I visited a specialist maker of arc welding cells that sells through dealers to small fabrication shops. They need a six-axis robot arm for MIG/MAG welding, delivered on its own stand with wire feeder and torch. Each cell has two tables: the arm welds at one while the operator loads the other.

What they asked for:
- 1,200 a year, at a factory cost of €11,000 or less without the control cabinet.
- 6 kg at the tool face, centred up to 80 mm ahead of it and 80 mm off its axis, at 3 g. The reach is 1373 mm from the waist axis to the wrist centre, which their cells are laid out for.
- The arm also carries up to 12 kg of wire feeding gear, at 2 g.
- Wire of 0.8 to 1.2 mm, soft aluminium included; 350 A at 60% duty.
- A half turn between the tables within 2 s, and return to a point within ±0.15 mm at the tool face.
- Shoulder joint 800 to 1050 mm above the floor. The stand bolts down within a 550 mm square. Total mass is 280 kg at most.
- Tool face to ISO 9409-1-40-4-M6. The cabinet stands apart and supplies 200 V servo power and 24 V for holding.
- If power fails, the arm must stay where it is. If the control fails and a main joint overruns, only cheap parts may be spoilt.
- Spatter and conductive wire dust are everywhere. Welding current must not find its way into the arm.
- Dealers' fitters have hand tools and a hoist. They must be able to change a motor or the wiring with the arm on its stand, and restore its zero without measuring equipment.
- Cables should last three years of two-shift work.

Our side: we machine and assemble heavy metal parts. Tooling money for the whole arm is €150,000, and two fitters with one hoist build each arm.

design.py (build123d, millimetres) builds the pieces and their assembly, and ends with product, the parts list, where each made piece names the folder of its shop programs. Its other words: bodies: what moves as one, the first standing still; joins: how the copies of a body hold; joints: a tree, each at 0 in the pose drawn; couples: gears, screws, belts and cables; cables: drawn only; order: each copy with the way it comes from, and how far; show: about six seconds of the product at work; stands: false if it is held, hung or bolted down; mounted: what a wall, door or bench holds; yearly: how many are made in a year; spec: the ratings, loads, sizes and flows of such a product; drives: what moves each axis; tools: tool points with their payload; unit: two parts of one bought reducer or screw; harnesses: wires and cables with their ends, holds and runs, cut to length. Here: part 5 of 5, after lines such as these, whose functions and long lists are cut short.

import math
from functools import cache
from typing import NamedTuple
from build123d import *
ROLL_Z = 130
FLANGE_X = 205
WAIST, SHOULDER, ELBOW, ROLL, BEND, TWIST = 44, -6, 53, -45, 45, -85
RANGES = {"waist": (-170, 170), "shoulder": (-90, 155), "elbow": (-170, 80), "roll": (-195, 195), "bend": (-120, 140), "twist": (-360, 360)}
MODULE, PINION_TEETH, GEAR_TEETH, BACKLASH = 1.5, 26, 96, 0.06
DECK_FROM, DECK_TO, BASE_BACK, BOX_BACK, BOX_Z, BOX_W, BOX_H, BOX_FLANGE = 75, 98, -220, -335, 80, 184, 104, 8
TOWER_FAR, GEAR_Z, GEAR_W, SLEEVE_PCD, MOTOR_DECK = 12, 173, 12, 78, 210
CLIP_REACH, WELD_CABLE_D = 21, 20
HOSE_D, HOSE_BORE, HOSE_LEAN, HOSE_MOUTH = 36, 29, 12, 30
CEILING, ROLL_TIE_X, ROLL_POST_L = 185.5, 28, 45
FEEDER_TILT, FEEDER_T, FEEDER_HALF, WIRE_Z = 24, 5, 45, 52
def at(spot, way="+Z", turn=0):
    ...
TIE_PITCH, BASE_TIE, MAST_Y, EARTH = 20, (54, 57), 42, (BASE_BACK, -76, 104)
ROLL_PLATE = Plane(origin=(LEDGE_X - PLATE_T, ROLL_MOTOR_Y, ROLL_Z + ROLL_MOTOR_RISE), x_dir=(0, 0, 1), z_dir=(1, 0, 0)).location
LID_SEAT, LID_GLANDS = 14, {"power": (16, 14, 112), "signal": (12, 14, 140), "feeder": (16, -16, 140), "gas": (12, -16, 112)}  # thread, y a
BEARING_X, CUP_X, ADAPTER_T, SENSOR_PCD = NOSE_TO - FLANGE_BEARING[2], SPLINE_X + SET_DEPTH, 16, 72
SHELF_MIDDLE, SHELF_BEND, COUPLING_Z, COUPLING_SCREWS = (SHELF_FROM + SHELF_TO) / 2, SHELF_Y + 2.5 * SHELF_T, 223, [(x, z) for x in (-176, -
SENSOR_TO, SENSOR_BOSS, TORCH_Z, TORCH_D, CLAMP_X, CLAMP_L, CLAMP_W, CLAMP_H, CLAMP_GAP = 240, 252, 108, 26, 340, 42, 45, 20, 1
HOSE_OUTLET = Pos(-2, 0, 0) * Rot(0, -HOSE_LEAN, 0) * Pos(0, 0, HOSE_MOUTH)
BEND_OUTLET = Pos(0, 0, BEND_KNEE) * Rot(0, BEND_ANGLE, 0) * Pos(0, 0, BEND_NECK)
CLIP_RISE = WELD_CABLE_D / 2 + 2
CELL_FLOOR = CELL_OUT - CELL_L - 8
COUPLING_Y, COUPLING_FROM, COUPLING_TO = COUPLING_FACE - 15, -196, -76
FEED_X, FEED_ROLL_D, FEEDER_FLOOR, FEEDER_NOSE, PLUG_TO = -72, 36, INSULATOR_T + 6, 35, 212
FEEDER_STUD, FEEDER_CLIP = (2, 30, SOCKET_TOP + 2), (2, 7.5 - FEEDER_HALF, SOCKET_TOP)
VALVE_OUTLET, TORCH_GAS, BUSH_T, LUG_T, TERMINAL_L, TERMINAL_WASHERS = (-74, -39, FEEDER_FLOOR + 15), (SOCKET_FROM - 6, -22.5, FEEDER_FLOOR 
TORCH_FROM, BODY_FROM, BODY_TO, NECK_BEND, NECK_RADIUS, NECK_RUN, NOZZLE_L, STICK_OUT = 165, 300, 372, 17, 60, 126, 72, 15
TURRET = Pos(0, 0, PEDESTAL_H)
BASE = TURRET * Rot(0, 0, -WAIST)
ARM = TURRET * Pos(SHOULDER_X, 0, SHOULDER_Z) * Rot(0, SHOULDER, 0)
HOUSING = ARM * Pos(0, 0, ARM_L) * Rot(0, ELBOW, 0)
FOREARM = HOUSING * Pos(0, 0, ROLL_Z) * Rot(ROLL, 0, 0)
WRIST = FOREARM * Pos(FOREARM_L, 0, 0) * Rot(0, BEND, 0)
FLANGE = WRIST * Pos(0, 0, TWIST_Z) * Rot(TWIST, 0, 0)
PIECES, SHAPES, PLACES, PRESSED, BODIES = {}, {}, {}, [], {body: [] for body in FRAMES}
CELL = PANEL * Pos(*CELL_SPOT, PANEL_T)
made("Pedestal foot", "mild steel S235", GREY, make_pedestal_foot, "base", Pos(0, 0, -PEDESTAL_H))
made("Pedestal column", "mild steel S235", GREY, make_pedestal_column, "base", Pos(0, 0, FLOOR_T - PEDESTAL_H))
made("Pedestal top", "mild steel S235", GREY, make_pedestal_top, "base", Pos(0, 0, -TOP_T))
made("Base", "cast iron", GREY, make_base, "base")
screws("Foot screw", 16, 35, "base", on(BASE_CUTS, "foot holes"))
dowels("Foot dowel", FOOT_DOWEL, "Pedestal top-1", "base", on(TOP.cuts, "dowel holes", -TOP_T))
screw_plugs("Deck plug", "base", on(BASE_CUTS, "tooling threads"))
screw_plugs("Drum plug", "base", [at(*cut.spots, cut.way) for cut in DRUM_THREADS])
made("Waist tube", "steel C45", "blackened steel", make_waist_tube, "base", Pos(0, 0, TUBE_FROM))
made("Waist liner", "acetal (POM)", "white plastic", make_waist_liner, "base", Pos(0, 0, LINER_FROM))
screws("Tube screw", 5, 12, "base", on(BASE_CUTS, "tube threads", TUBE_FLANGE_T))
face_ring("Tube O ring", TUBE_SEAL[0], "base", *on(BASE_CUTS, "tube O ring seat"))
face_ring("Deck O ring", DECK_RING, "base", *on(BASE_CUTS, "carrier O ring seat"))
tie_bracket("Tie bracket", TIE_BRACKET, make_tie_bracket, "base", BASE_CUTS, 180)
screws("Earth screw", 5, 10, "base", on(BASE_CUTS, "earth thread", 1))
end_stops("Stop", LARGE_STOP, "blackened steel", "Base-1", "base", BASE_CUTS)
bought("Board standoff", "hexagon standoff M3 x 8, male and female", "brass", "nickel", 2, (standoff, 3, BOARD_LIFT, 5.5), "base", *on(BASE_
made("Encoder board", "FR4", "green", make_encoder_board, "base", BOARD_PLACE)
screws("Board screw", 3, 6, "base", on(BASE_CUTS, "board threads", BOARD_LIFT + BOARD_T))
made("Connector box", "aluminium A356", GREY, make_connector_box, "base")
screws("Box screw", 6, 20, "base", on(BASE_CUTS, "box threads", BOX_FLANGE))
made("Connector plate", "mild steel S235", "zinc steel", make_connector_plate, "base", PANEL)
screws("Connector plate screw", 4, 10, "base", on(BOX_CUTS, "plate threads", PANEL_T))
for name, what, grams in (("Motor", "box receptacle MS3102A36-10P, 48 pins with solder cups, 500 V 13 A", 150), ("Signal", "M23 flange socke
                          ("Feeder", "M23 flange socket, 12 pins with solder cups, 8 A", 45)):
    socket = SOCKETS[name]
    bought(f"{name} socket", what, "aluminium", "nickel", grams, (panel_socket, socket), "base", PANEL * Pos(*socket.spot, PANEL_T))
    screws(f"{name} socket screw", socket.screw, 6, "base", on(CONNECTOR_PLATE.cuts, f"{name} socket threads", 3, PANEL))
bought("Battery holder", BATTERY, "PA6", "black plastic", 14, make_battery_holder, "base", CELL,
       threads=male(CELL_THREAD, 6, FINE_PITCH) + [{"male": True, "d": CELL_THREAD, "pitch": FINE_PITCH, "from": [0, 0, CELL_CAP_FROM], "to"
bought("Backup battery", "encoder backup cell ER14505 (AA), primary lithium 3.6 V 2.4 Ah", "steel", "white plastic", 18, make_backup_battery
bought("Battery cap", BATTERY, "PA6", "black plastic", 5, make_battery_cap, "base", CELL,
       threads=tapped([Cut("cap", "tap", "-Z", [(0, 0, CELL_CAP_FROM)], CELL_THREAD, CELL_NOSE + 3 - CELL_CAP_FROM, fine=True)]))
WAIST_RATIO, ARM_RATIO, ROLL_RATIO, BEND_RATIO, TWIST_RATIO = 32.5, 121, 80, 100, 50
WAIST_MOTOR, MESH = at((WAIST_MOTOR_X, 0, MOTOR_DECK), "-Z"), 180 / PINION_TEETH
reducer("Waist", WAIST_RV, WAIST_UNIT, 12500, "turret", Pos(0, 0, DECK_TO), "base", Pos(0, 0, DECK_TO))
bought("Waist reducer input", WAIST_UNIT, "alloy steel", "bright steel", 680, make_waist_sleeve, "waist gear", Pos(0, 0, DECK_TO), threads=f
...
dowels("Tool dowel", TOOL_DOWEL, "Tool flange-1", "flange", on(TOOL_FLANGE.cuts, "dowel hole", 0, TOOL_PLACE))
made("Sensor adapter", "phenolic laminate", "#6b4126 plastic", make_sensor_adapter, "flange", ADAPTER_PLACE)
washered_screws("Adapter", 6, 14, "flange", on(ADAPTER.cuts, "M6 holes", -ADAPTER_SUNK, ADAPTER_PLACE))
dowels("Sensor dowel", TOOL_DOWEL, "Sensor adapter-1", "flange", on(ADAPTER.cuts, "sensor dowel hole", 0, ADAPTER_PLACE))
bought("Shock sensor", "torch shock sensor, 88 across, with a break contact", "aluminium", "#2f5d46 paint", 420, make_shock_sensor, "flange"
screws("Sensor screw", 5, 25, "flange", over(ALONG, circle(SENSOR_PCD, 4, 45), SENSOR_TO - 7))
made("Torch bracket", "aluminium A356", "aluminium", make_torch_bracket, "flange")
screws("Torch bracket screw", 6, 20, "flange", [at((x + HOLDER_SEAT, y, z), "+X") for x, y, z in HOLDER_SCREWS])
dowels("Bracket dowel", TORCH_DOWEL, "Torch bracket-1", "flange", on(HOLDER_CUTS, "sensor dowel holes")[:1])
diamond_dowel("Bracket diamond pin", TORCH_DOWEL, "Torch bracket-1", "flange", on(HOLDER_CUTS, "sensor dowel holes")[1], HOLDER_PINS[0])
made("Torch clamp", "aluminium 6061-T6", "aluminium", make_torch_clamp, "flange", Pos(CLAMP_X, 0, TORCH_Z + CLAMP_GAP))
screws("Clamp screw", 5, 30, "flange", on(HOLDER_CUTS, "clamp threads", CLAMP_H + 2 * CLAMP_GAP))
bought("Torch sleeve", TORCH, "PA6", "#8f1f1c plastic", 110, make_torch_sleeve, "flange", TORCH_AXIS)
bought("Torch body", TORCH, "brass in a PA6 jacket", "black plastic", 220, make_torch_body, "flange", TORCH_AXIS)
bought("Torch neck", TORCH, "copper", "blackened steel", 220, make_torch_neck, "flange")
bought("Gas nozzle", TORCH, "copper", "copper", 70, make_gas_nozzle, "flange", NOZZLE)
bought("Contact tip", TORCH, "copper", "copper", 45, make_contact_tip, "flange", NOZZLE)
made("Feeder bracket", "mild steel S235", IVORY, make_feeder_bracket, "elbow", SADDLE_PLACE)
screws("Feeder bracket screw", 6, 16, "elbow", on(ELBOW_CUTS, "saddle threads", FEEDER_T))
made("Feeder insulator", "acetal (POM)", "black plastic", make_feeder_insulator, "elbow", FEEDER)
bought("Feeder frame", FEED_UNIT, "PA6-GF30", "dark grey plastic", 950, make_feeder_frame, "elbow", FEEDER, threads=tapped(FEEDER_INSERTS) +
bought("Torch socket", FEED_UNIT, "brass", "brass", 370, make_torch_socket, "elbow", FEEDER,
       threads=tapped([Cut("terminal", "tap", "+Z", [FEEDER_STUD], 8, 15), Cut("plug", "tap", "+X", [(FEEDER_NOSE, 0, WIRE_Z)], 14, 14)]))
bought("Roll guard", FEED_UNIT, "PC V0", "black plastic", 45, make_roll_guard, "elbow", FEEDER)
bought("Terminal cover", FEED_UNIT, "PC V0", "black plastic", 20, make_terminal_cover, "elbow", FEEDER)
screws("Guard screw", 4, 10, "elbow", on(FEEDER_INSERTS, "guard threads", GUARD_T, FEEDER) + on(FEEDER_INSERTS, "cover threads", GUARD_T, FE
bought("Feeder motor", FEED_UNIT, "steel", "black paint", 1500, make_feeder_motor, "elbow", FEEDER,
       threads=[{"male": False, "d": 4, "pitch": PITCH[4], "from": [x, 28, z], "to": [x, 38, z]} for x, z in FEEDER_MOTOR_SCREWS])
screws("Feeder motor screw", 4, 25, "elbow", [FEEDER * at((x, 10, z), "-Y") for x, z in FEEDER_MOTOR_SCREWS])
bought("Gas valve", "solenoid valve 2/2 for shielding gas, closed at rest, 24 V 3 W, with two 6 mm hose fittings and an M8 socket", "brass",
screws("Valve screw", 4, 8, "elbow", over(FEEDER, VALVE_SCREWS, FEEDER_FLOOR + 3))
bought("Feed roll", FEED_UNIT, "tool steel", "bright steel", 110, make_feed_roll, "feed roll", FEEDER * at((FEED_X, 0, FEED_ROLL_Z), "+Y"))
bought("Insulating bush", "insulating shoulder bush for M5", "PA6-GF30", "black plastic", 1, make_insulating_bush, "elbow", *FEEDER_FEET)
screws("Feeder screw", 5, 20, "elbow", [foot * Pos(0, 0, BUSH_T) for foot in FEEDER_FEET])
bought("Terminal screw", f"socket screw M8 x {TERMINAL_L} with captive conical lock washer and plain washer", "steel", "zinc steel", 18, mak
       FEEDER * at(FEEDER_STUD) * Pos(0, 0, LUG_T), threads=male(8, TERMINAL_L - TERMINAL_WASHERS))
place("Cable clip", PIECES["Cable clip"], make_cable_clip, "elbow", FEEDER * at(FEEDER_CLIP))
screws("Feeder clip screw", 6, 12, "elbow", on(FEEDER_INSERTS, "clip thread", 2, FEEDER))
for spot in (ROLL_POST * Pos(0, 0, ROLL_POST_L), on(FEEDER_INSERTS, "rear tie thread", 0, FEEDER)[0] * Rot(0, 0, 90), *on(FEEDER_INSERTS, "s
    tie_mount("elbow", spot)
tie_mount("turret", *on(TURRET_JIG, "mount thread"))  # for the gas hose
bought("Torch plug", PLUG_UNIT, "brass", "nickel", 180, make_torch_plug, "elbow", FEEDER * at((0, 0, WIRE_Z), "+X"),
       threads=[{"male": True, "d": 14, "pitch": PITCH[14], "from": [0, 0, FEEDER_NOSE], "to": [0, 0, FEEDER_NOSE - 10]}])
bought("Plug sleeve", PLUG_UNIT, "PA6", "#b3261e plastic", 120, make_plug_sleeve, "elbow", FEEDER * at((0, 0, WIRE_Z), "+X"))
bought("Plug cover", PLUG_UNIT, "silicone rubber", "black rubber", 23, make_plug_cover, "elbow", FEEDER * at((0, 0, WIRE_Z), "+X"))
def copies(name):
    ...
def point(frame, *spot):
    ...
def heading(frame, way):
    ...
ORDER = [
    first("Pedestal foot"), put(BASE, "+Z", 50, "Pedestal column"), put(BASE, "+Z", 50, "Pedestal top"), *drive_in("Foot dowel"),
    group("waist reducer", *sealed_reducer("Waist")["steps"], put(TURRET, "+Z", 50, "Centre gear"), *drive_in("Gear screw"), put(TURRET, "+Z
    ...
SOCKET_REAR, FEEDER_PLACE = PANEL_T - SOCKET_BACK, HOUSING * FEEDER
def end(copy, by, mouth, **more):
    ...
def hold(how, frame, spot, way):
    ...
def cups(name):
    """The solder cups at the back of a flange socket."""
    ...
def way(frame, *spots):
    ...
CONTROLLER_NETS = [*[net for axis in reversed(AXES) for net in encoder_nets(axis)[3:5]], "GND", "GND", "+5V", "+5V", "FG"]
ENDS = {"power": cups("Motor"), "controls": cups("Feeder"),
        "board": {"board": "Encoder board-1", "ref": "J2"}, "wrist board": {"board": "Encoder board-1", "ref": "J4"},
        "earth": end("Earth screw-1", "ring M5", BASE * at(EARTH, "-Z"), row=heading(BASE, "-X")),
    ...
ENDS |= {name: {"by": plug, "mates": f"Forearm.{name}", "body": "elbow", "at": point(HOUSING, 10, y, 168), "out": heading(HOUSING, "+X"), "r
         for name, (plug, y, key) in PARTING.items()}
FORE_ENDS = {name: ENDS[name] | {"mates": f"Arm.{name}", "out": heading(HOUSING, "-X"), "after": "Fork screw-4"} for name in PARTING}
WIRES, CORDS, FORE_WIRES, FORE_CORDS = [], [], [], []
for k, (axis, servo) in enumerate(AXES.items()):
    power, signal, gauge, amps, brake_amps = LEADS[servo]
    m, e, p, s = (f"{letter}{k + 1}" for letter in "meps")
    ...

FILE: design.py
WIRES += [["PE", "power.34", "earth.1", "AWG16 PTFE flex green-yellow", 0],
          ["FEED+", "controls.1", "feeder.1", "AWG20 PTFE flex red", 3.5], ["FEED-", "controls.2", "feeder.2", "AWG20 PTFE flex black", 3.5],
          ["SHOCK1", "controls.3", "shock.1", "AWG24 PTFE flex grey", 0.02], ["SHOCK2", "controls.4", "shock.2", "AWG24 PTFE flex pink", 0.02],
          ["GAS+", "controls.5", "coil.1", "AWG24 PTFE flex brown", 0.13], ["GAS-", "controls.6", "coil.3", "AWG24 PTFE flex blue", 0.13]]
CORDS += [{"kind": "5x0.14 screened robot cable, twisted pairs, ETFE", "d": 3, "from": "controls", "to": "feeder",  # its fifth conductor is the screen's drain wire
           "cores": [[net, str(8 + k), str(3 + k), colour, 0.03] for k, (net, colour) in enumerate((("F5V", "red"), ("F0V", "black"), ("FA", "blue"), ("FB", "violet"), ("FG", "grey")))]},
          {"kind": "PU hose 6x4", "d": 6, "from": "gas", "to": "valve"}]

LOWER_OUTLET, UPPER_OUTLET = (ARM * ramp * HOSE_OUTLET for ramp in RAMPS)
HOSE = f"sleeve {HOSE_D - 1}"  # smooth, of polyurethane-coated fabric, clamped at each end: corrugated conduit is too stiff for loops of this size
HOLDS = {"base": hold({"tie": "Tie bracket-1"}, BASE, (BASE_BACK - 26, BASE_TIE[0] - 23, BASE_TIE[1]), "+X"),
         "turret": hold({"tie": "Tie mast-1"}, TURRET, (0, MAST_Y - 25.5, 350), "+Z"),
         "deck": hold({"tie": "Tie mount-6"}, PLACES["Tie mount"][5], (0, 0, 10.2), "+X"),
         "tower": hold({}, TURRET, (30, -20, 300), "+X"),
         "hose 1": hold({"by": "Hose gland-1"}, PLACES["Hose gland"][0], (0, 0, 10), "+Z"),
         "hose 2": hold({"by": "Hose elbow-1"}, LOWER_OUTLET, (0, 0, -5), "+Z"),
         "hose 3": hold({"by": "Hose elbow-2"}, UPPER_OUTLET, (0, 0, -5), "+Z"),
         "hose 4": hold({"by": "Hose bend-1"}, PLACES["Hose bend"][0] * BEND_OUTLET, (0, 0, -5), "+Z"),
         "inlet": hold({}, PLACES["Hose bend"][0], (0, 0, -4), "-Z"),
         "feeder back": hold({"tie": "Tie mount-4"}, PLACES["Tie mount"][3], (0, 0, 10), "+X"),
         "feeder side": hold({"tie": "Tie mount-5"}, PLACES["Tie mount"][4], (0, 0, 8.6), "+X"),
         **{name.lower(): hold({"by": f"{name} gland-1"}, PLACES[f"{name} gland"][0], (0, 0, 14), "+Z") for name in ("Turret power", "Turret signal", *[f"Elbow {lead}" for lead in LID_GLANDS])}}
FORE_HOLDS = {"elbow": hold({"tie": "Tie mount-3", "after": "Fork screw-4"}, HOUSING, (ROLL_TIE_X, 0, ROLL_Z - 0.3), "+X"),
              "post": hold({"tie": "Tie post-1"}, FOREARM, (420, 6, 0), "+X"),
              "fork": hold({"tie": "Tie mount-1"}, FOREARM, (570, -64.5, 0), "+X"),
              "wrist": hold({"tie": "Tie mount-2"}, PLACES["Tie mount"][1], (0, 0, 9.5), "+X")}


def sleeved(*via):
    return {"via": list(via), "cover": "sleeve"}


# Nothing holds the harness under the deck: it is drawn in and out with the robot on its pedestal, and tied behind the base and under the hood.
# Its leads lie loose in a wide braid, and share the waist's twist over 330 of the axis
RUNS = [["power", 150, "base"], ["controls", 150, "base"], ["board", 150, "base"], ["wrist board", 150, "base"], ["earth", 150, "base"],
        {"via": ["base", 570, *way(BASE, (-170, 20, 50), (-90, 6, 20), (-35, 0, 20), (0, 0, 60), (0, 0, 200)), "turret"], "cover": "braid"},
        ["turret", 130, "m1"], ["turret", 140, "e1"], {"via": ["turret", 170, *way(TURRET, (-14, -2, 378), (-26, -26, 345), (-4, -24, 305)), "tower"], "cover": "ties"},
        ["gas", 150, *way(TURRET, (-80, -56, 228)), "deck", 175, "hose 1"],
        sleeved("tower", 75, "turret power", 185, "m2"), ["tower", 105, "turret signal", 225, "e2"],
        ["tower", 100, "hose 1"],
        {"via": ["hose 1", 400, *way(TURRET, (104, -175, 305), (140, -235, 370), (146, -235, 465)), "hose 2"], "cover": HOSE},
        {"via": ["hose 2", 440, *way(ARM, (-58, -155, 165), (-62, -155, 320), (-48, -155, 440)), "hose 3"], "cover": "ties"},
        {"via": ["hose 3", 435, *way(ARM, (20, -246, 550), (102, -262, 578), (170, -208, 590), (178, -135, 590)), "hose 4"], "cover": HOSE}, ["hose 4", 31, "inlet"],
        ["inlet", 125, "m4"], ["inlet", 136, "e4"], ["inlet", 58, "p5"], ["inlet", 68, "p6"], ["inlet", 88, "s5"], ["inlet", 98, "s6"],
        sleeved("inlet", 128, "elbow power", 150, "m3"), ["inlet", 123, "elbow signal", 190, "e3"], ["inlet", 113, "elbow gas", 135, "valve"],
        sleeved("inlet", 108, "elbow feeder", 110, "feeder back"), sleeved("feeder back", 135, "feeder"), sleeved("feeder back", 80, "coil"),
        sleeved("feeder back", 225, *way(FEEDER_PLACE, (-120, 36, 85), (-72, 40, 95)), "feeder side", 140, "shock")]
FORE_RUNS = [["p5", 70, "elbow"], ["p6", 70, "elbow"], ["s5", 100, "elbow"], ["s6", 105, "elbow"], ["elbow", 400, *way(FOREARM, (150, 0, 0), (300, 0, 0)), "post"],
             ["post", 150, *way(FOREARM, (460, -14, 0), (505, -42, 6)), "m5"], ["post", 155, *way(FOREARM, (460, -14, 0), (505, -44, -6)), "e5"],
             ["post", 180, *way(FOREARM, (460, -14, 0), (505, -40, 0), (540, -62, 0)), "fork"],
             # Laid as one open turn inside the trunnion, which winds and unwinds with the bend
             ["fork", 235, *way(FOREARM, (610, -62, -18), (645, -58, -18), (658, -46, 4), (640, -32, 18), (624, -20, 2)), "wrist"],
             ["wrist", 170, "m6"], ["wrist", 170, "e6"]]  # these reach out of the well, where the twist motor is plugged in

HARNESSES = [
    {"name": "Arm", "after": "Fork screw-4", "ends": ENDS, "holds": HOLDS, "runs": RUNS, "wires": WIRES, "cables": CORDS},
    # It is tied into the fork on the bench, and its tail is drawn through neck and roll tube as the fork goes on
    {"name": "Forearm", "after": "Bend plate screw-4", "ends": FORE_ENDS, "holds": FORE_HOLDS, "runs": FORE_RUNS, "wires": FORE_WIRES, "cables": FORE_CORDS},
    {"name": "Signal", "after": "Clamp screw-4", "ends": {"socket": cups("Signal"), "board": {"board": "Encoder board-1", "ref": "J1"}},
     "runs": [{"via": ["board", 155, "socket"], "cover": "twisted"}],
     "wires": [[net, f"socket.{pin}", f"board.{pin}", "AWG26 " + {"V": "red", "D": "black", "A": "blue", "B": "violet", "G": "grey"}[net[-1]], 0.25 if net[-1] in "VD" else 0.02] for pin, net in enumerate(CONTROLLER_NETS, 1)]},
    {"name": "Battery", "after": "Clamp screw-4", "ends": {"cell": end("Battery holder-1", "lead", BASE * CELL * at((0, 0, CELL_FLOOR), "-Z"), pitch=2.5), "board": {"board": "Encoder board-1", "ref": "J3"}},
     "runs": [["cell", 140, "board"]], "wires": [["CELL", "cell.1", "board.1", "AWG24 red", 0.001], ["GND", "cell.2", "board.2", "AWG24 black", 0.001]]},
    {"name": "Welding current", "after": "Feeder clip screw-1",
     "ends": {"coupling": end("Coupling-1", "screw", TURRET * at((COUPLING_TO, COUPLING_Y, COUPLING_Z), (1, -0.1, -0.5)), amps=350, mm2=95),
              "feeder": end("Terminal screw-1", "ring M8", FEEDER_PLACE * at(FEEDER_STUD, "-Y"), row=heading(FEEDER_PLACE, "+Z"), amps=350, mm2=95)},
     "holds": {f"clip {k + 1}": hold({"by": f"Cable clip-{k + 1}"}, clip, (0, 0, CLIP_RISE), "+Y") for k, clip in enumerate(PLACES["Cable clip"])},
     "runs": [{"cover": f"sleeve {WELD_CABLE_D - 1}", "via": [
         "coupling", 660, *way(TURRET, (-11, -230, 198), (34, -245, 183), (84, -255, 207), (126, -262, 264), (149, -264, 338), (157, -264, 419), (137, -258, 474), (85, -240, 545)),
         "clip 1", 236, "clip 2", 590, *way(ARM, (-58, -236, 500), (5, -280, 575), (95, -265, 640), (175, -165, 720)), "clip 3", 57, "feeder"]}],
     "wires": [["WELD+", "coupling.1", "feeder.1", "95 mm2 silicone flex black", 270]]},
    {"name": "Torch gas", "ends": {"valve": end("Gas valve-1", "fitting", FEEDER_PLACE * at(VALVE_OUTLET, "+X")), "socket": end("Feeder frame-1", "fitting", FEEDER_PLACE * at(TORCH_GAS, "-X"))},
     "runs": [["valve", 57, "socket"]], "cables": [{"kind": "PU hose 6x4", "d": 6, "from": "valve", "to": "socket"}]},
    {"name": "Shock sensor", "after": "Clamp screw-4",
     "ends": {"sensor": end("Shock sensor-1", "lead", FLANGE * at((SENSOR_TO - 14, 0, 43)), pitch=2),
              "torch": end("Torch sleeve-1", "M8 4", FLANGE * at((BODY_FROM - 28, 0, TORCH_Z - 18.5), "-Z", 90), exit=heading(FLANGE, "-X"))},
     "runs": [sleeved("sensor", 60, "torch")], "wires": [[f"SHOCK{pin}", f"sensor.{pin}", f"torch.{pin}", "AWG22 black", 0.02] for pin in (1, 2)]},
]

# Rails, all but the battery's from the controller's cabinet, which also holds the stop button and the contactor that it drops:
#   200 V three-phase from six servo amplifiers, Motor socket cups 1 to 18, each motor's earth on the odd cups 21 to 31, harness Arm:
#     shoulder 9.4 A (28 peak), waist and elbow 4 A (12 peak), roll and bend 1.6 A (3.7 peak), twist 1.1 A (3.3 peak)
#   24 V 3 A from six brake outputs, Motor socket cups 37 to 48 and the motors' power plugs; the brakes close when it is cut
#   Protective earth, Motor socket cup 34, to the Earth screw on the base
#   24 V 3.5 A from the feeder's amplifier (Feeder socket cups 1, 2), its encoder and screen (8 to 12), the gas valve's output (5, 6)
#   The shock sensor's input (Feeder socket cups 3, 4), to the socket on the Plug sleeve, the torch cable's pair, the Torch sleeve, harness Shock sensor
#   5 V 0.5 A and six RS-485 pairs, Signal socket, harness Signal, Encoder board (fused at 1.1 A), one screened cable to each encoder
#   FG, the screens: from each encoder's case through every plug to the Encoder board, its standoffs on the base, and Signal socket cup 17
#   3.6 V from the Backup battery, harness Battery, through the Encoder board to the encoders' turn counters
#   350 A at 60% duty from the welding source, Coupling, harness Welding current, Torch socket, torch cable
# The torch cable comes with the torch: a liner for the filler wire, the current braid, the gas hose and the shock sensor's pair in one jacket.
TORCH_CABLE_START = [["elbow", point(FEEDER_PLACE, PLUG_TO, 0, WIRE_Z), heading(FEEDER_PLACE, "+X")], ["elbow", point(HOUSING, 350, 8, 366), heading(HOUSING, "+X")]]
CABLES = [{"d": WELD_CABLE_D, "finish": "black rubber", "through": [*TORCH_CABLE_START, ["forearm", [700, 50, 1290], [0, 0.15, -1]], ["flange", point(FLANGE, TORCH_FROM, 0, TORCH_Z), heading(FLANGE, "+X")]]},
          {"d": WELD_CABLE_D + 5, "finish": "black rubber", "through": TORCH_CABLE_START}]  # its bend guard

MOVES = [(5.3, 6.7, -6.6, 1.1, 1.6, 6.5, 300, 0.7), (9.6, 13.2, -13.6, 2.3, 3.1, 12.4, 600, 0.7), (9.5, -8, -30, 10, 15, 12, 600, 0.6), (-162, -12.4, -8, 76, -30, 122, 600, 1.9),
         (-154.3, 6.7, -0.9, 91.9, -38.1, 133.9, 600, 0.7), (-150.9, -1.5, 7.8, 90.9, -40.7, 134.2, 900, 0.7), (-146.4, -11.7, 17.9, 88.2, -44.4, 132.2, 1200, 0.7)]
SHOW = [{"move": dict(zip([*RANGES, "wire feed"], angles)), "seconds": seconds, "steady": k not in (2, 3, 4)} for k, (*angles, seconds) in enumerate(MOVES)]


# ---------------------------------------------------------------- the product
POSE = {"waist": WAIST, "shoulder": SHOULDER, "elbow": ELBOW, "roll": ROLL, "bend": BEND, "twist": TWIST}


def hinge(name, on_body, moves, frame, way):
    ends = {"range": [end - POSE[name] for end in RANGES[name]]} if name in RANGES else {}
    return {"name": name, "type": "hinge", "on": on_body, "moves": moves, "at": point(frame, 0, 0, 0), "axis": heading(frame, way)} | ends


def drive(axis, rated, peak, speed):
    return {"joint": axis.lower(), "by": [f"{axis} motor stator-1", f"{axis} motor rotor-1"], "rated": rated, "peak": peak, "speed": speed, "brake": True}


if __name__ == "__main__":
    assembly = Compound(children=[
        *copies("Pedestal foot"),  # Pedestal foot
        *copies("Pedestal column"),  # Pedestal column
        *copies("Pedestal top"),  # Pedestal top
        *copies("Base"),  # Base
        *copies("Foot screw"),  # Foot screw
        *copies("Foot dowel"),  # Foot dowel
        *copies("Deck plug"),  # Deck plug
        *copies("Drum plug"),  # Drum plug
        *copies("Waist tube"),  # Waist tube
        *copies("Waist liner"),  # Waist liner
        *copies("Tube screw"),  # Tube screw
        *copies("Tube O ring"),  # Tube O ring
        *copies("Deck O ring"),  # Deck O ring
        *copies("Tie bracket"),  # Tie bracket
        *copies("Base tie screw"),  # Base tie screw
        *copies("Earth screw"),  # Earth screw
        *copies("Stop bush"),  # Stop bush
        *copies("Stop pin"),  # Stop pin
        *copies("Stop sleeve"),  # Stop sleeve
        *copies("Board standoff"),  # Board standoff
        *copies("Encoder board"),  # Encoder board
        *copies("Board screw"),  # Board screw
        *copies("Connector box"),  # Connector box
        *copies("Box screw"),  # Box screw
        *copies("Connector plate"),  # Connector plate
        *copies("Connector plate screw"),  # Connector plate screw
        *copies("Motor socket"),  # Motor socket
        *copies("Motor socket screw"),  # Motor socket screw
        *copies("Signal socket"),  # Signal socket
        *copies("Signal socket screw"),  # Signal socket screw
        *copies("Feeder socket"),  # Feeder socket
        *copies("Feeder socket screw"),  # Feeder socket screw
        *copies("Battery holder"),  # Battery holder
        *copies("Backup battery"),  # Backup battery
        *copies("Battery cap"),  # Battery cap
        *copies("Waist reducer case"),  # Waist reducer case
        *copies("Waist reducer carrier"),  # Waist reducer carrier
        *copies("Waist reducer main bearing"),  # Waist reducer main bearing
        *copies("Waist reducer lip seal"),  # Waist reducer lip seal
        *copies("Waist O ring"),  # Waist O ring
        *copies("Waist reducer input"),  # Waist reducer input
        *copies("Waist carrier screw"),  # Waist carrier screw
        *copies("Carrier dowel"),  # Carrier dowel
        *copies("Port plug"),  # Port plug
        *copies("Waist case screw"),  # Waist case screw
        *copies("Centre gear"),  # Centre gear
        *copies("Gear screw"),  # Gear screw
        *copies("Waist pinion"),  # Waist pinion
        *copies("Pinion set screw"),  # Pinion set screw
        *copies("Sleeve bearing outer ring"),  # Sleeve bearing outer ring
        *copies("Sleeve bearing inner ring"),  # Sleeve bearing inner ring
        *copies("Tube seal"),  # Tube seal
        *copies("Waist motor stator"),  # Waist motor stator
        *copies("Waist motor winding"),  # Waist motor winding
        *copies("Waist motor rotor"),  # Waist motor rotor
        *copies("Waist motor brake"),  # Waist motor brake
        *copies("Waist motor encoder"),  # Waist motor encoder
        *copies("Waist motor O ring"),  # Waist motor O ring
        *copies("Waist motor screw"),  # Waist motor screw
        *copies("Turret"),  # Turret
        *copies("Motor hood"),  # Motor hood
        *copies("Hood screw"),  # Hood screw
        *copies("Hood seal"),  # Hood seal
        *copies("Tie mast"),  # Tie mast
        *copies("Turret tie screw"),  # Turret tie screw
        *copies("Gas fitting"),  # Gas fitting
        *copies("Frame plug"),  # Frame plug
        *copies("Eye bolt"),  # Eye bolt
        *copies("Cable bracket"),  # Cable bracket
        *copies("Cable bracket screw"),  # Cable bracket screw
        *copies("Coupling"),  # Coupling
        *copies("Coupling foot"),  # Coupling foot
        *copies("Coupling screw"),  # Coupling screw
        *copies("Coupling nut"),  # Coupling nut
        *copies("Coupling insulator"),  # Coupling insulator
        *copies("Coupling bush"),  # Coupling bush
        *copies("Coupling cover"),  # Coupling cover
        *copies("Coupling cover screw"),  # Coupling cover screw
        *copies("Hose gland"),  # Hose gland
        *copies("Turret power gland"),  # Turret power gland
        *copies("Turret signal gland"),  # Turret signal gland
        *copies("Grease nipple"),  # Grease nipple
        *copies("Breather"),  # Breather
        *copies("Shoulder reducer case"),  # Shoulder reducer case
        *copies("Shoulder reducer carrier"),  # Shoulder reducer carrier
        *copies("Shoulder reducer main bearing"),  # Shoulder reducer main bearing
        *copies("Shoulder reducer lip seal"),  # Shoulder reducer lip seal
        *copies("Shoulder O ring"),  # Shoulder O ring
        *copies("Shoulder reducer input"),  # Shoulder reducer input
        *copies("Shoulder case screw"),  # Shoulder case screw
        *copies("Shoulder motor stator"),  # Shoulder motor stator
        *copies("Shoulder motor winding"),  # Shoulder motor winding
        *copies("Shoulder motor rotor"),  # Shoulder motor rotor
        *copies("Shoulder motor brake"),  # Shoulder motor brake
        *copies("Shoulder motor encoder"),  # Shoulder motor encoder
        *copies("Shoulder input screw"),  # Shoulder input screw
        *copies("Shoulder motor O ring"),  # Shoulder motor O ring
        *copies("Shoulder motor screw"),  # Shoulder motor screw
        *copies("Upper arm"),  # Upper arm
        *copies("Hub O ring"),  # Hub O ring
        *copies("Grease plug"),  # Grease plug
        *copies("Lower hub washer"),  # Lower hub washer
        *copies("Lower hub screw"),  # Lower hub screw
        *copies("Upper hub washer"),  # Upper hub washer
        *copies("Upper hub screw"),  # Upper hub screw
        *copies("Hose elbow"),  # Hose elbow
        *copies("Lower hose screw"),  # Lower hose screw
        *copies("Upper hose screw"),  # Upper hose screw
        *copies("Cable clip"),  # Cable clip
        *copies("Clip screw"),  # Clip screw
        *copies("Elbow housing"),  # Elbow housing
        *copies("Elbow reducer case"),  # Elbow reducer case
        *copies("Elbow reducer carrier"),  # Elbow reducer carrier
        *copies("Elbow reducer main bearing"),  # Elbow reducer main bearing
        *copies("Elbow reducer lip seal"),  # Elbow reducer lip seal
        *copies("Elbow O ring"),  # Elbow O ring
        *copies("Elbow reducer input"),  # Elbow reducer input
        *copies("Elbow case screw"),  # Elbow case screw
        *copies("Elbow motor stator"),  # Elbow motor stator
        *copies("Elbow motor winding"),  # Elbow motor winding
        *copies("Elbow motor rotor"),  # Elbow motor rotor
        *copies("Elbow motor brake"),  # Elbow motor brake
        *copies("Elbow motor encoder"),  # Elbow motor encoder
        *copies("Elbow input screw"),  # Elbow input screw
        *copies("Elbow motor O ring"),  # Elbow motor O ring
        *copies("Elbow motor screw"),  # Elbow motor screw
        *copies("Elbow stop bush"),  # Elbow stop bush
        *copies("Elbow stop pin"),  # Elbow stop pin
        *copies("Elbow stop sleeve"),  # Elbow stop sleeve
        *copies("Hose bend"),  # Hose bend
        *copies("Hose bend screw"),  # Hose bend screw
        *copies("Side plug"),  # Side plug
        *copies("Elbow cover"),  # Elbow cover
        *copies("Elbow cover screw"),  # Elbow cover screw
        *copies("Blanking screw"),  # Blanking screw
        *copies("Elbow power gland"),  # Elbow power gland
        *copies("Elbow signal gland"),  # Elbow signal gland
        *copies("Elbow feeder gland"),  # Elbow feeder gland
        *copies("Elbow gas gland"),  # Elbow gas gland
        *copies("Roll tie post"),  # Roll tie post
        *copies("Roll reducer case"),  # Roll reducer case
        *copies("Roll reducer output"),  # Roll reducer output
        *copies("Roll reducer input"),  # Roll reducer input
        *copies("Roll case screw"),  # Roll case screw
        *copies("Roll pulley"),  # Roll pulley
        *copies("Roll pulley screw"),  # Roll pulley screw
        *copies("Roll motor stator"),  # Roll motor stator
        *copies("Roll motor winding"),  # Roll motor winding
        *copies("Roll motor rotor"),  # Roll motor rotor
        *copies("Roll motor brake"),  # Roll motor brake
        *copies("Roll motor encoder"),  # Roll motor encoder
        *copies("Motor plate"),  # Motor plate
        *copies("Roll motor screw"),  # Roll motor screw
        *copies("Roll plate washer"),  # Roll plate washer
        *copies("Roll plate screw"),  # Roll plate screw
        *copies("Roll motor pulley"),  # Roll motor pulley
        *copies("Roll motor pulley set screw"),  # Roll motor pulley set screw
        *copies("Roll motor pulley lock screw"),  # Roll motor pulley lock screw
        *copies("Roll belt"),  # Roll belt
        *copies("Roll bearing outer ring"),  # Roll bearing outer ring
        *copies("Roll bearing inner ring"),  # Roll bearing inner ring
        *copies("Roll outer shim"),  # Roll outer shim
        *copies("Roll inner shim"),  # Roll inner shim
        *copies("Roll retainer"),  # Roll retainer
        *copies("Retainer screw"),  # Retainer screw
        *copies("Roll flange"),  # Roll flange
        *copies("Roll clamp"),  # Roll clamp
        *copies("Roll clamp screw"),  # Roll clamp screw
        *copies("Roll flange screw"),  # Roll flange screw
        *copies("Neck dowel"),  # Neck dowel
        *copies("Roll tube"),  # Roll tube
        *copies("Forearm neck"),  # Forearm neck
        *copies("Neck screw"),  # Neck screw
        *copies("Wrist fork"),  # Wrist fork
        *copies("Fork screw"),  # Fork screw
        *copies("Tie post"),  # Tie post
        *copies("Tie mount"),  # Tie mount
        *copies("Tie mount screw"),  # Tie mount screw
        *copies("Trunnion"),  # Trunnion
        *copies("Belt side trunnion screw"),  # Belt side trunnion screw
        *copies("Belt cover"),  # Belt cover
        *copies("Belt cover screw"),  # Belt cover screw
        *copies("Bend bearing outer ring"),  # Bend bearing outer ring
        *copies("Bend bearing inner ring"),  # Bend bearing inner ring
        *copies("Bend shim"),  # Bend shim
        *copies("Cable side trunnion screw"),  # Cable side trunnion screw
        *copies("Cable cover"),  # Cable cover
        *copies("Cable cover screw"),  # Cable cover screw
        *copies("Bend motor stator"),  # Bend motor stator
        *copies("Bend motor winding"),  # Bend motor winding
        *copies("Bend motor rotor"),  # Bend motor rotor
        *copies("Bend motor brake"),  # Bend motor brake
        *copies("Bend motor encoder"),  # Bend motor encoder
        *copies("Bend motor screw"),  # Bend motor screw
        *copies("Bend plate washer"),  # Bend plate washer
        *copies("Bend plate screw"),  # Bend plate screw
        *copies("Bend motor pulley"),  # Bend motor pulley
        *copies("Bend motor pulley set screw"),  # Bend motor pulley set screw
        *copies("Bend motor pulley lock screw"),  # Bend motor pulley lock screw
        *copies("Bend belt"),  # Bend belt
        *copies("Bend circular spline"),  # Bend circular spline
        *copies("Bend flexspline"),  # Bend flexspline
        *copies("Bend wave generator"),  # Bend wave generator
        *copies("Bend generator set screw"),  # Bend generator set screw
        *copies("Bend generator lock screw"),  # Bend generator lock screw
        *copies("Cup ring"),  # Cup ring
        *copies("Bend shaft end washer"),  # Bend shaft end washer
        *copies("Bend shaft end screw"),  # Bend shaft end screw
        *copies("Bend cup screw"),  # Bend cup screw
        *copies("Bend cup dowel"),  # Bend cup dowel
        *copies("Bearing cap"),  # Bearing cap
        *copies("Bend spline screw"),  # Bend spline screw
        *copies("Bend shaft"),  # Bend shaft
        *copies("Input spacer"),  # Input spacer
        *copies("Input circlip"),  # Input circlip
        *copies("Input bearing outer ring"),  # Input bearing outer ring
        *copies("Input bearing inner ring"),  # Input bearing inner ring
        *copies("Bend pulley"),  # Bend pulley
        *copies("Bend pulley set screw"),  # Bend pulley set screw
        *copies("Bend pulley lock screw"),  # Bend pulley lock screw
        *copies("Wrist body"),  # Wrist body
        *copies("Twist motor stator"),  # Twist motor stator
        *copies("Twist motor winding"),  # Twist motor winding
        *copies("Twist motor rotor"),  # Twist motor rotor
        *copies("Twist motor brake"),  # Twist motor brake
        *copies("Twist motor encoder"),  # Twist motor encoder
        *copies("Twist motor screw"),  # Twist motor screw
        *copies("Twist plate"),  # Twist plate
        *copies("Twist circular spline"),  # Twist circular spline
        *copies("Twist flexspline"),  # Twist flexspline
        *copies("Twist wave generator"),  # Twist wave generator
        *copies("Twist generator set screw"),  # Twist generator set screw
        *copies("Twist generator lock screw"),  # Twist generator lock screw
        *copies("Twist shaft end washer"),  # Twist shaft end washer
        *copies("Twist shaft end screw"),  # Twist shaft end screw
        *copies("Twist spline screw"),  # Twist spline screw
        *copies("Wrist nose"),  # Wrist nose
        *copies("Nose screw"),  # Nose screw
        *copies("Nose dowel"),  # Nose dowel
        *copies("Flange bearing outer ring"),  # Flange bearing outer ring
        *copies("Flange bearing inner ring"),  # Flange bearing inner ring
        *copies("Seal cap"),  # Seal cap
        *copies("Seal cap screw"),  # Seal cap screw
        *copies("Flange seal"),  # Flange seal
        *copies("Tool flange"),  # Tool flange
        *copies("Flange shim"),  # Flange shim
        *copies("Clamp ring"),  # Clamp ring
        *copies("Twist cup screw"),  # Twist cup screw
        *copies("Twist cup dowel"),  # Twist cup dowel
        *copies("Tool dowel"),  # Tool dowel
        *copies("Sensor adapter"),  # Sensor adapter
        *copies("Adapter washer"),  # Adapter washer
        *copies("Adapter screw"),  # Adapter screw
        *copies("Sensor dowel"),  # Sensor dowel
        *copies("Shock sensor"),  # Shock sensor
        *copies("Sensor screw"),  # Sensor screw
        *copies("Torch bracket"),  # Torch bracket
        *copies("Torch bracket screw"),  # Torch bracket screw
        *copies("Bracket dowel"),  # Bracket dowel
        *copies("Bracket diamond pin"),  # Bracket diamond pin
        *copies("Torch clamp"),  # Torch clamp
        *copies("Clamp screw"),  # Clamp screw
        *copies("Torch sleeve"),  # Torch sleeve
        *copies("Torch body"),  # Torch body
        *copies("Torch neck"),  # Torch neck
        *copies("Gas nozzle"),  # Gas nozzle
        *copies("Contact tip"),  # Contact tip
        *copies("Feeder bracket"),  # Feeder bracket
        *copies("Feeder bracket screw"),  # Feeder bracket screw
        *copies("Feeder insulator"),  # Feeder insulator
        *copies("Feeder frame"),  # Feeder frame
        *copies("Torch socket"),  # Torch socket
        *copies("Roll guard"),  # Roll guard
        *copies("Terminal cover"),  # Terminal cover
        *copies("Guard screw"),  # Guard screw
        *copies("Feeder motor"),  # Feeder motor
        *copies("Feeder motor screw"),  # Feeder motor screw
        *copies("Gas valve"),  # Gas valve
        *copies("Valve screw"),  # Valve screw
        *copies("Feed roll"),  # Feed roll
        *copies("Insulating bush"),  # Insulating bush
        *copies("Feeder screw"),  # Feeder screw
        *copies("Terminal screw"),  # Terminal screw
        *copies("Feeder clip screw"),  # Feeder clip screw
        *copies("Torch plug"),  # Torch plug
        *copies("Plug sleeve"),  # Plug sleeve
        *copies("Plug cover"),  # Plug cover
    ])

product = {
    "name": "Six-axis arc welding robot",
    "yearly": 1200,
    "pieces": PIECES,
    "bodies": BODIES,
    "joins": [["Pedestal column-1", "Pedestal foot-1", "weld"], ["Pedestal top-1", "Pedestal column-1", "weld"],  # MAG fillet welds
              *[[a, b, "press"] for a, b in (
                  *PRESSED, ("Sleeve bearing inner ring-1", "Waist reducer input-1"), ("Tube seal-1", "Turret-1"), ("Waist liner-1", "Waist tube-1"), ("Roll tube-1", "Roll flange-1"),
                  ("Bend bearing outer ring-1", "Wrist body-1"), ("Bend bearing outer ring-2", "Wrist body-1"),
                  ("Input bearing inner ring-1", "Bend shaft-1"), ("Input bearing inner ring-2", "Bend shaft-1"), ("Flange seal-1", "Seal cap-1"))],
              ["Hood seal-1", "Motor hood-1", "glue"],
              ["Torch clamp-1", "Torch body-1", "clamp"]],

    # The controller keeps the ranges; stop pins lie 2 to 4 degrees beyond both ends of the waist's, the shoulder's and the elbow's
    "joints": [hinge("waist", "base", "turret", TURRET, "+Z"), hinge("shoulder", "turret", "upper arm", ARM, "+Y"), hinge("elbow", "upper arm", "elbow", HOUSING, "+Y"),
               hinge("roll", "elbow", "forearm", FOREARM, "+X"), hinge("bend", "forearm", "wrist", WRIST, "+Y"), hinge("twist", "wrist", "flange", FLANGE * Pos(BEARING_X, 0, 0), "+X"),
               hinge("waist gear", "turret", "waist gear", TURRET * Pos(0, 0, GEAR_Z), "+Z"), hinge("waist rotor", "turret", "waist rotor", TURRET * WAIST_MOTOR, "-Z"),
               hinge("shoulder rotor", "turret", "shoulder rotor", TURRET * SHOULDER_MOTOR, "-Z"), hinge("elbow rotor", "elbow", "elbow rotor", HOUSING * ELBOW_MOTOR, "-Z"),
               hinge("roll input", "elbow", "roll input", HOUSING * ROLL_SEAT, "+Z"), hinge("roll rotor", "elbow", "roll rotor", HOUSING * ROLL_PLATE, "+Z"),
               hinge("bend input", "forearm", "bend input", FOREARM * BEND_SET, "+Z"), hinge("bend rotor", "forearm", "bend rotor", FOREARM * BEND_PLATE, "+Z"),
               hinge("twist rotor", "wrist", "twist rotor", WRIST * TWIST_MOTOR, "+Z"), hinge("wire feed", "elbow", "feed roll", PLACES["Feed roll"][0], "+Z")],
    "couples": [{"follows": "waist gear", "drive": "waist", "ratio": -WAIST_RATIO, "between": ["Waist reducer input-1", "Waist reducer carrier-1"], "unit": True},
                {"follows": "waist rotor", "drive": "waist gear", "ratio": -GEAR_TEETH / PINION_TEETH, "between": ["Waist pinion-1", "Centre gear-1"]},
                {"follows": "shoulder rotor", "drive": "shoulder", "ratio": ARM_RATIO, "between": ["Shoulder reducer input-1", "Shoulder reducer carrier-1"], "unit": True},
                {"follows": "elbow rotor", "drive": "elbow", "ratio": -ARM_RATIO, "between": ["Elbow reducer input-1", "Elbow reducer carrier-1"], "unit": True},
                {"follows": "roll input", "drive": "roll", "ratio": -ROLL_RATIO, "between": ["Roll reducer input-1", "Roll reducer output-1"], "unit": True},
                {"follows": "roll rotor", "drive": "roll input", "between": ["Roll motor pulley-1", "Roll pulley-1"], "belt": "Roll belt-1"},
                {"follows": "bend input", "drive": "bend", "ratio": -BEND_RATIO, "between": ["Bend wave generator-1", "Bend flexspline-1"], "unit": True},
                {"follows": "bend rotor", "drive": "bend input", "between": ["Bend motor pulley-1", "Bend pulley-1"], "belt": "Bend belt-1"},
                {"follows": "twist rotor", "drive": "twist", "ratio": -TWIST_RATIO, "between": ["Twist wave generator-1", "Twist flexspline-1"], "unit": True}],
    # Motor torque x ratio x 0.8 (cycloidal) or 0.7 (strain wave), and no more than the reducer bears
    "drives": [drive("Waist", 230, 680, 170), drive("Shoulder", 600, 1500, 190), drive("Elbow", 230, 610, 190), drive("Roll", 32, 74, 370), drive("Bend", 31, 70, 375), drive("Twist", 11, 33, 600),
               {"joint": "wire feed", "by": ["Feeder motor-1", "Feed roll-1"], "rated": 2.5, "peak": 5, "speed": 1150}],
    "tools": [{"on": "Tool flange-1", "at": point(FLANGE, FLANGE_X, 0, 0), "payload_kg": 6}],
    "order": ORDER,
    "harnesses": HARNESSES,
    "cables": CABLES,
    "show": SHOW,
    "stands": False,
    "mounted": ["Pedestal foot-1"],
    "spec": {"grams": 160000 + 70000 + 8000,
             "mates": [["Tool flange-1", "PCD 40"]],
             "loads": [{"on": "Tool flange-1", "newtons": 180}, {"on": "Feeder bracket-1", "newtons": 240}]},  # 6 kg at 3 g, 12 kg at 2 g
}
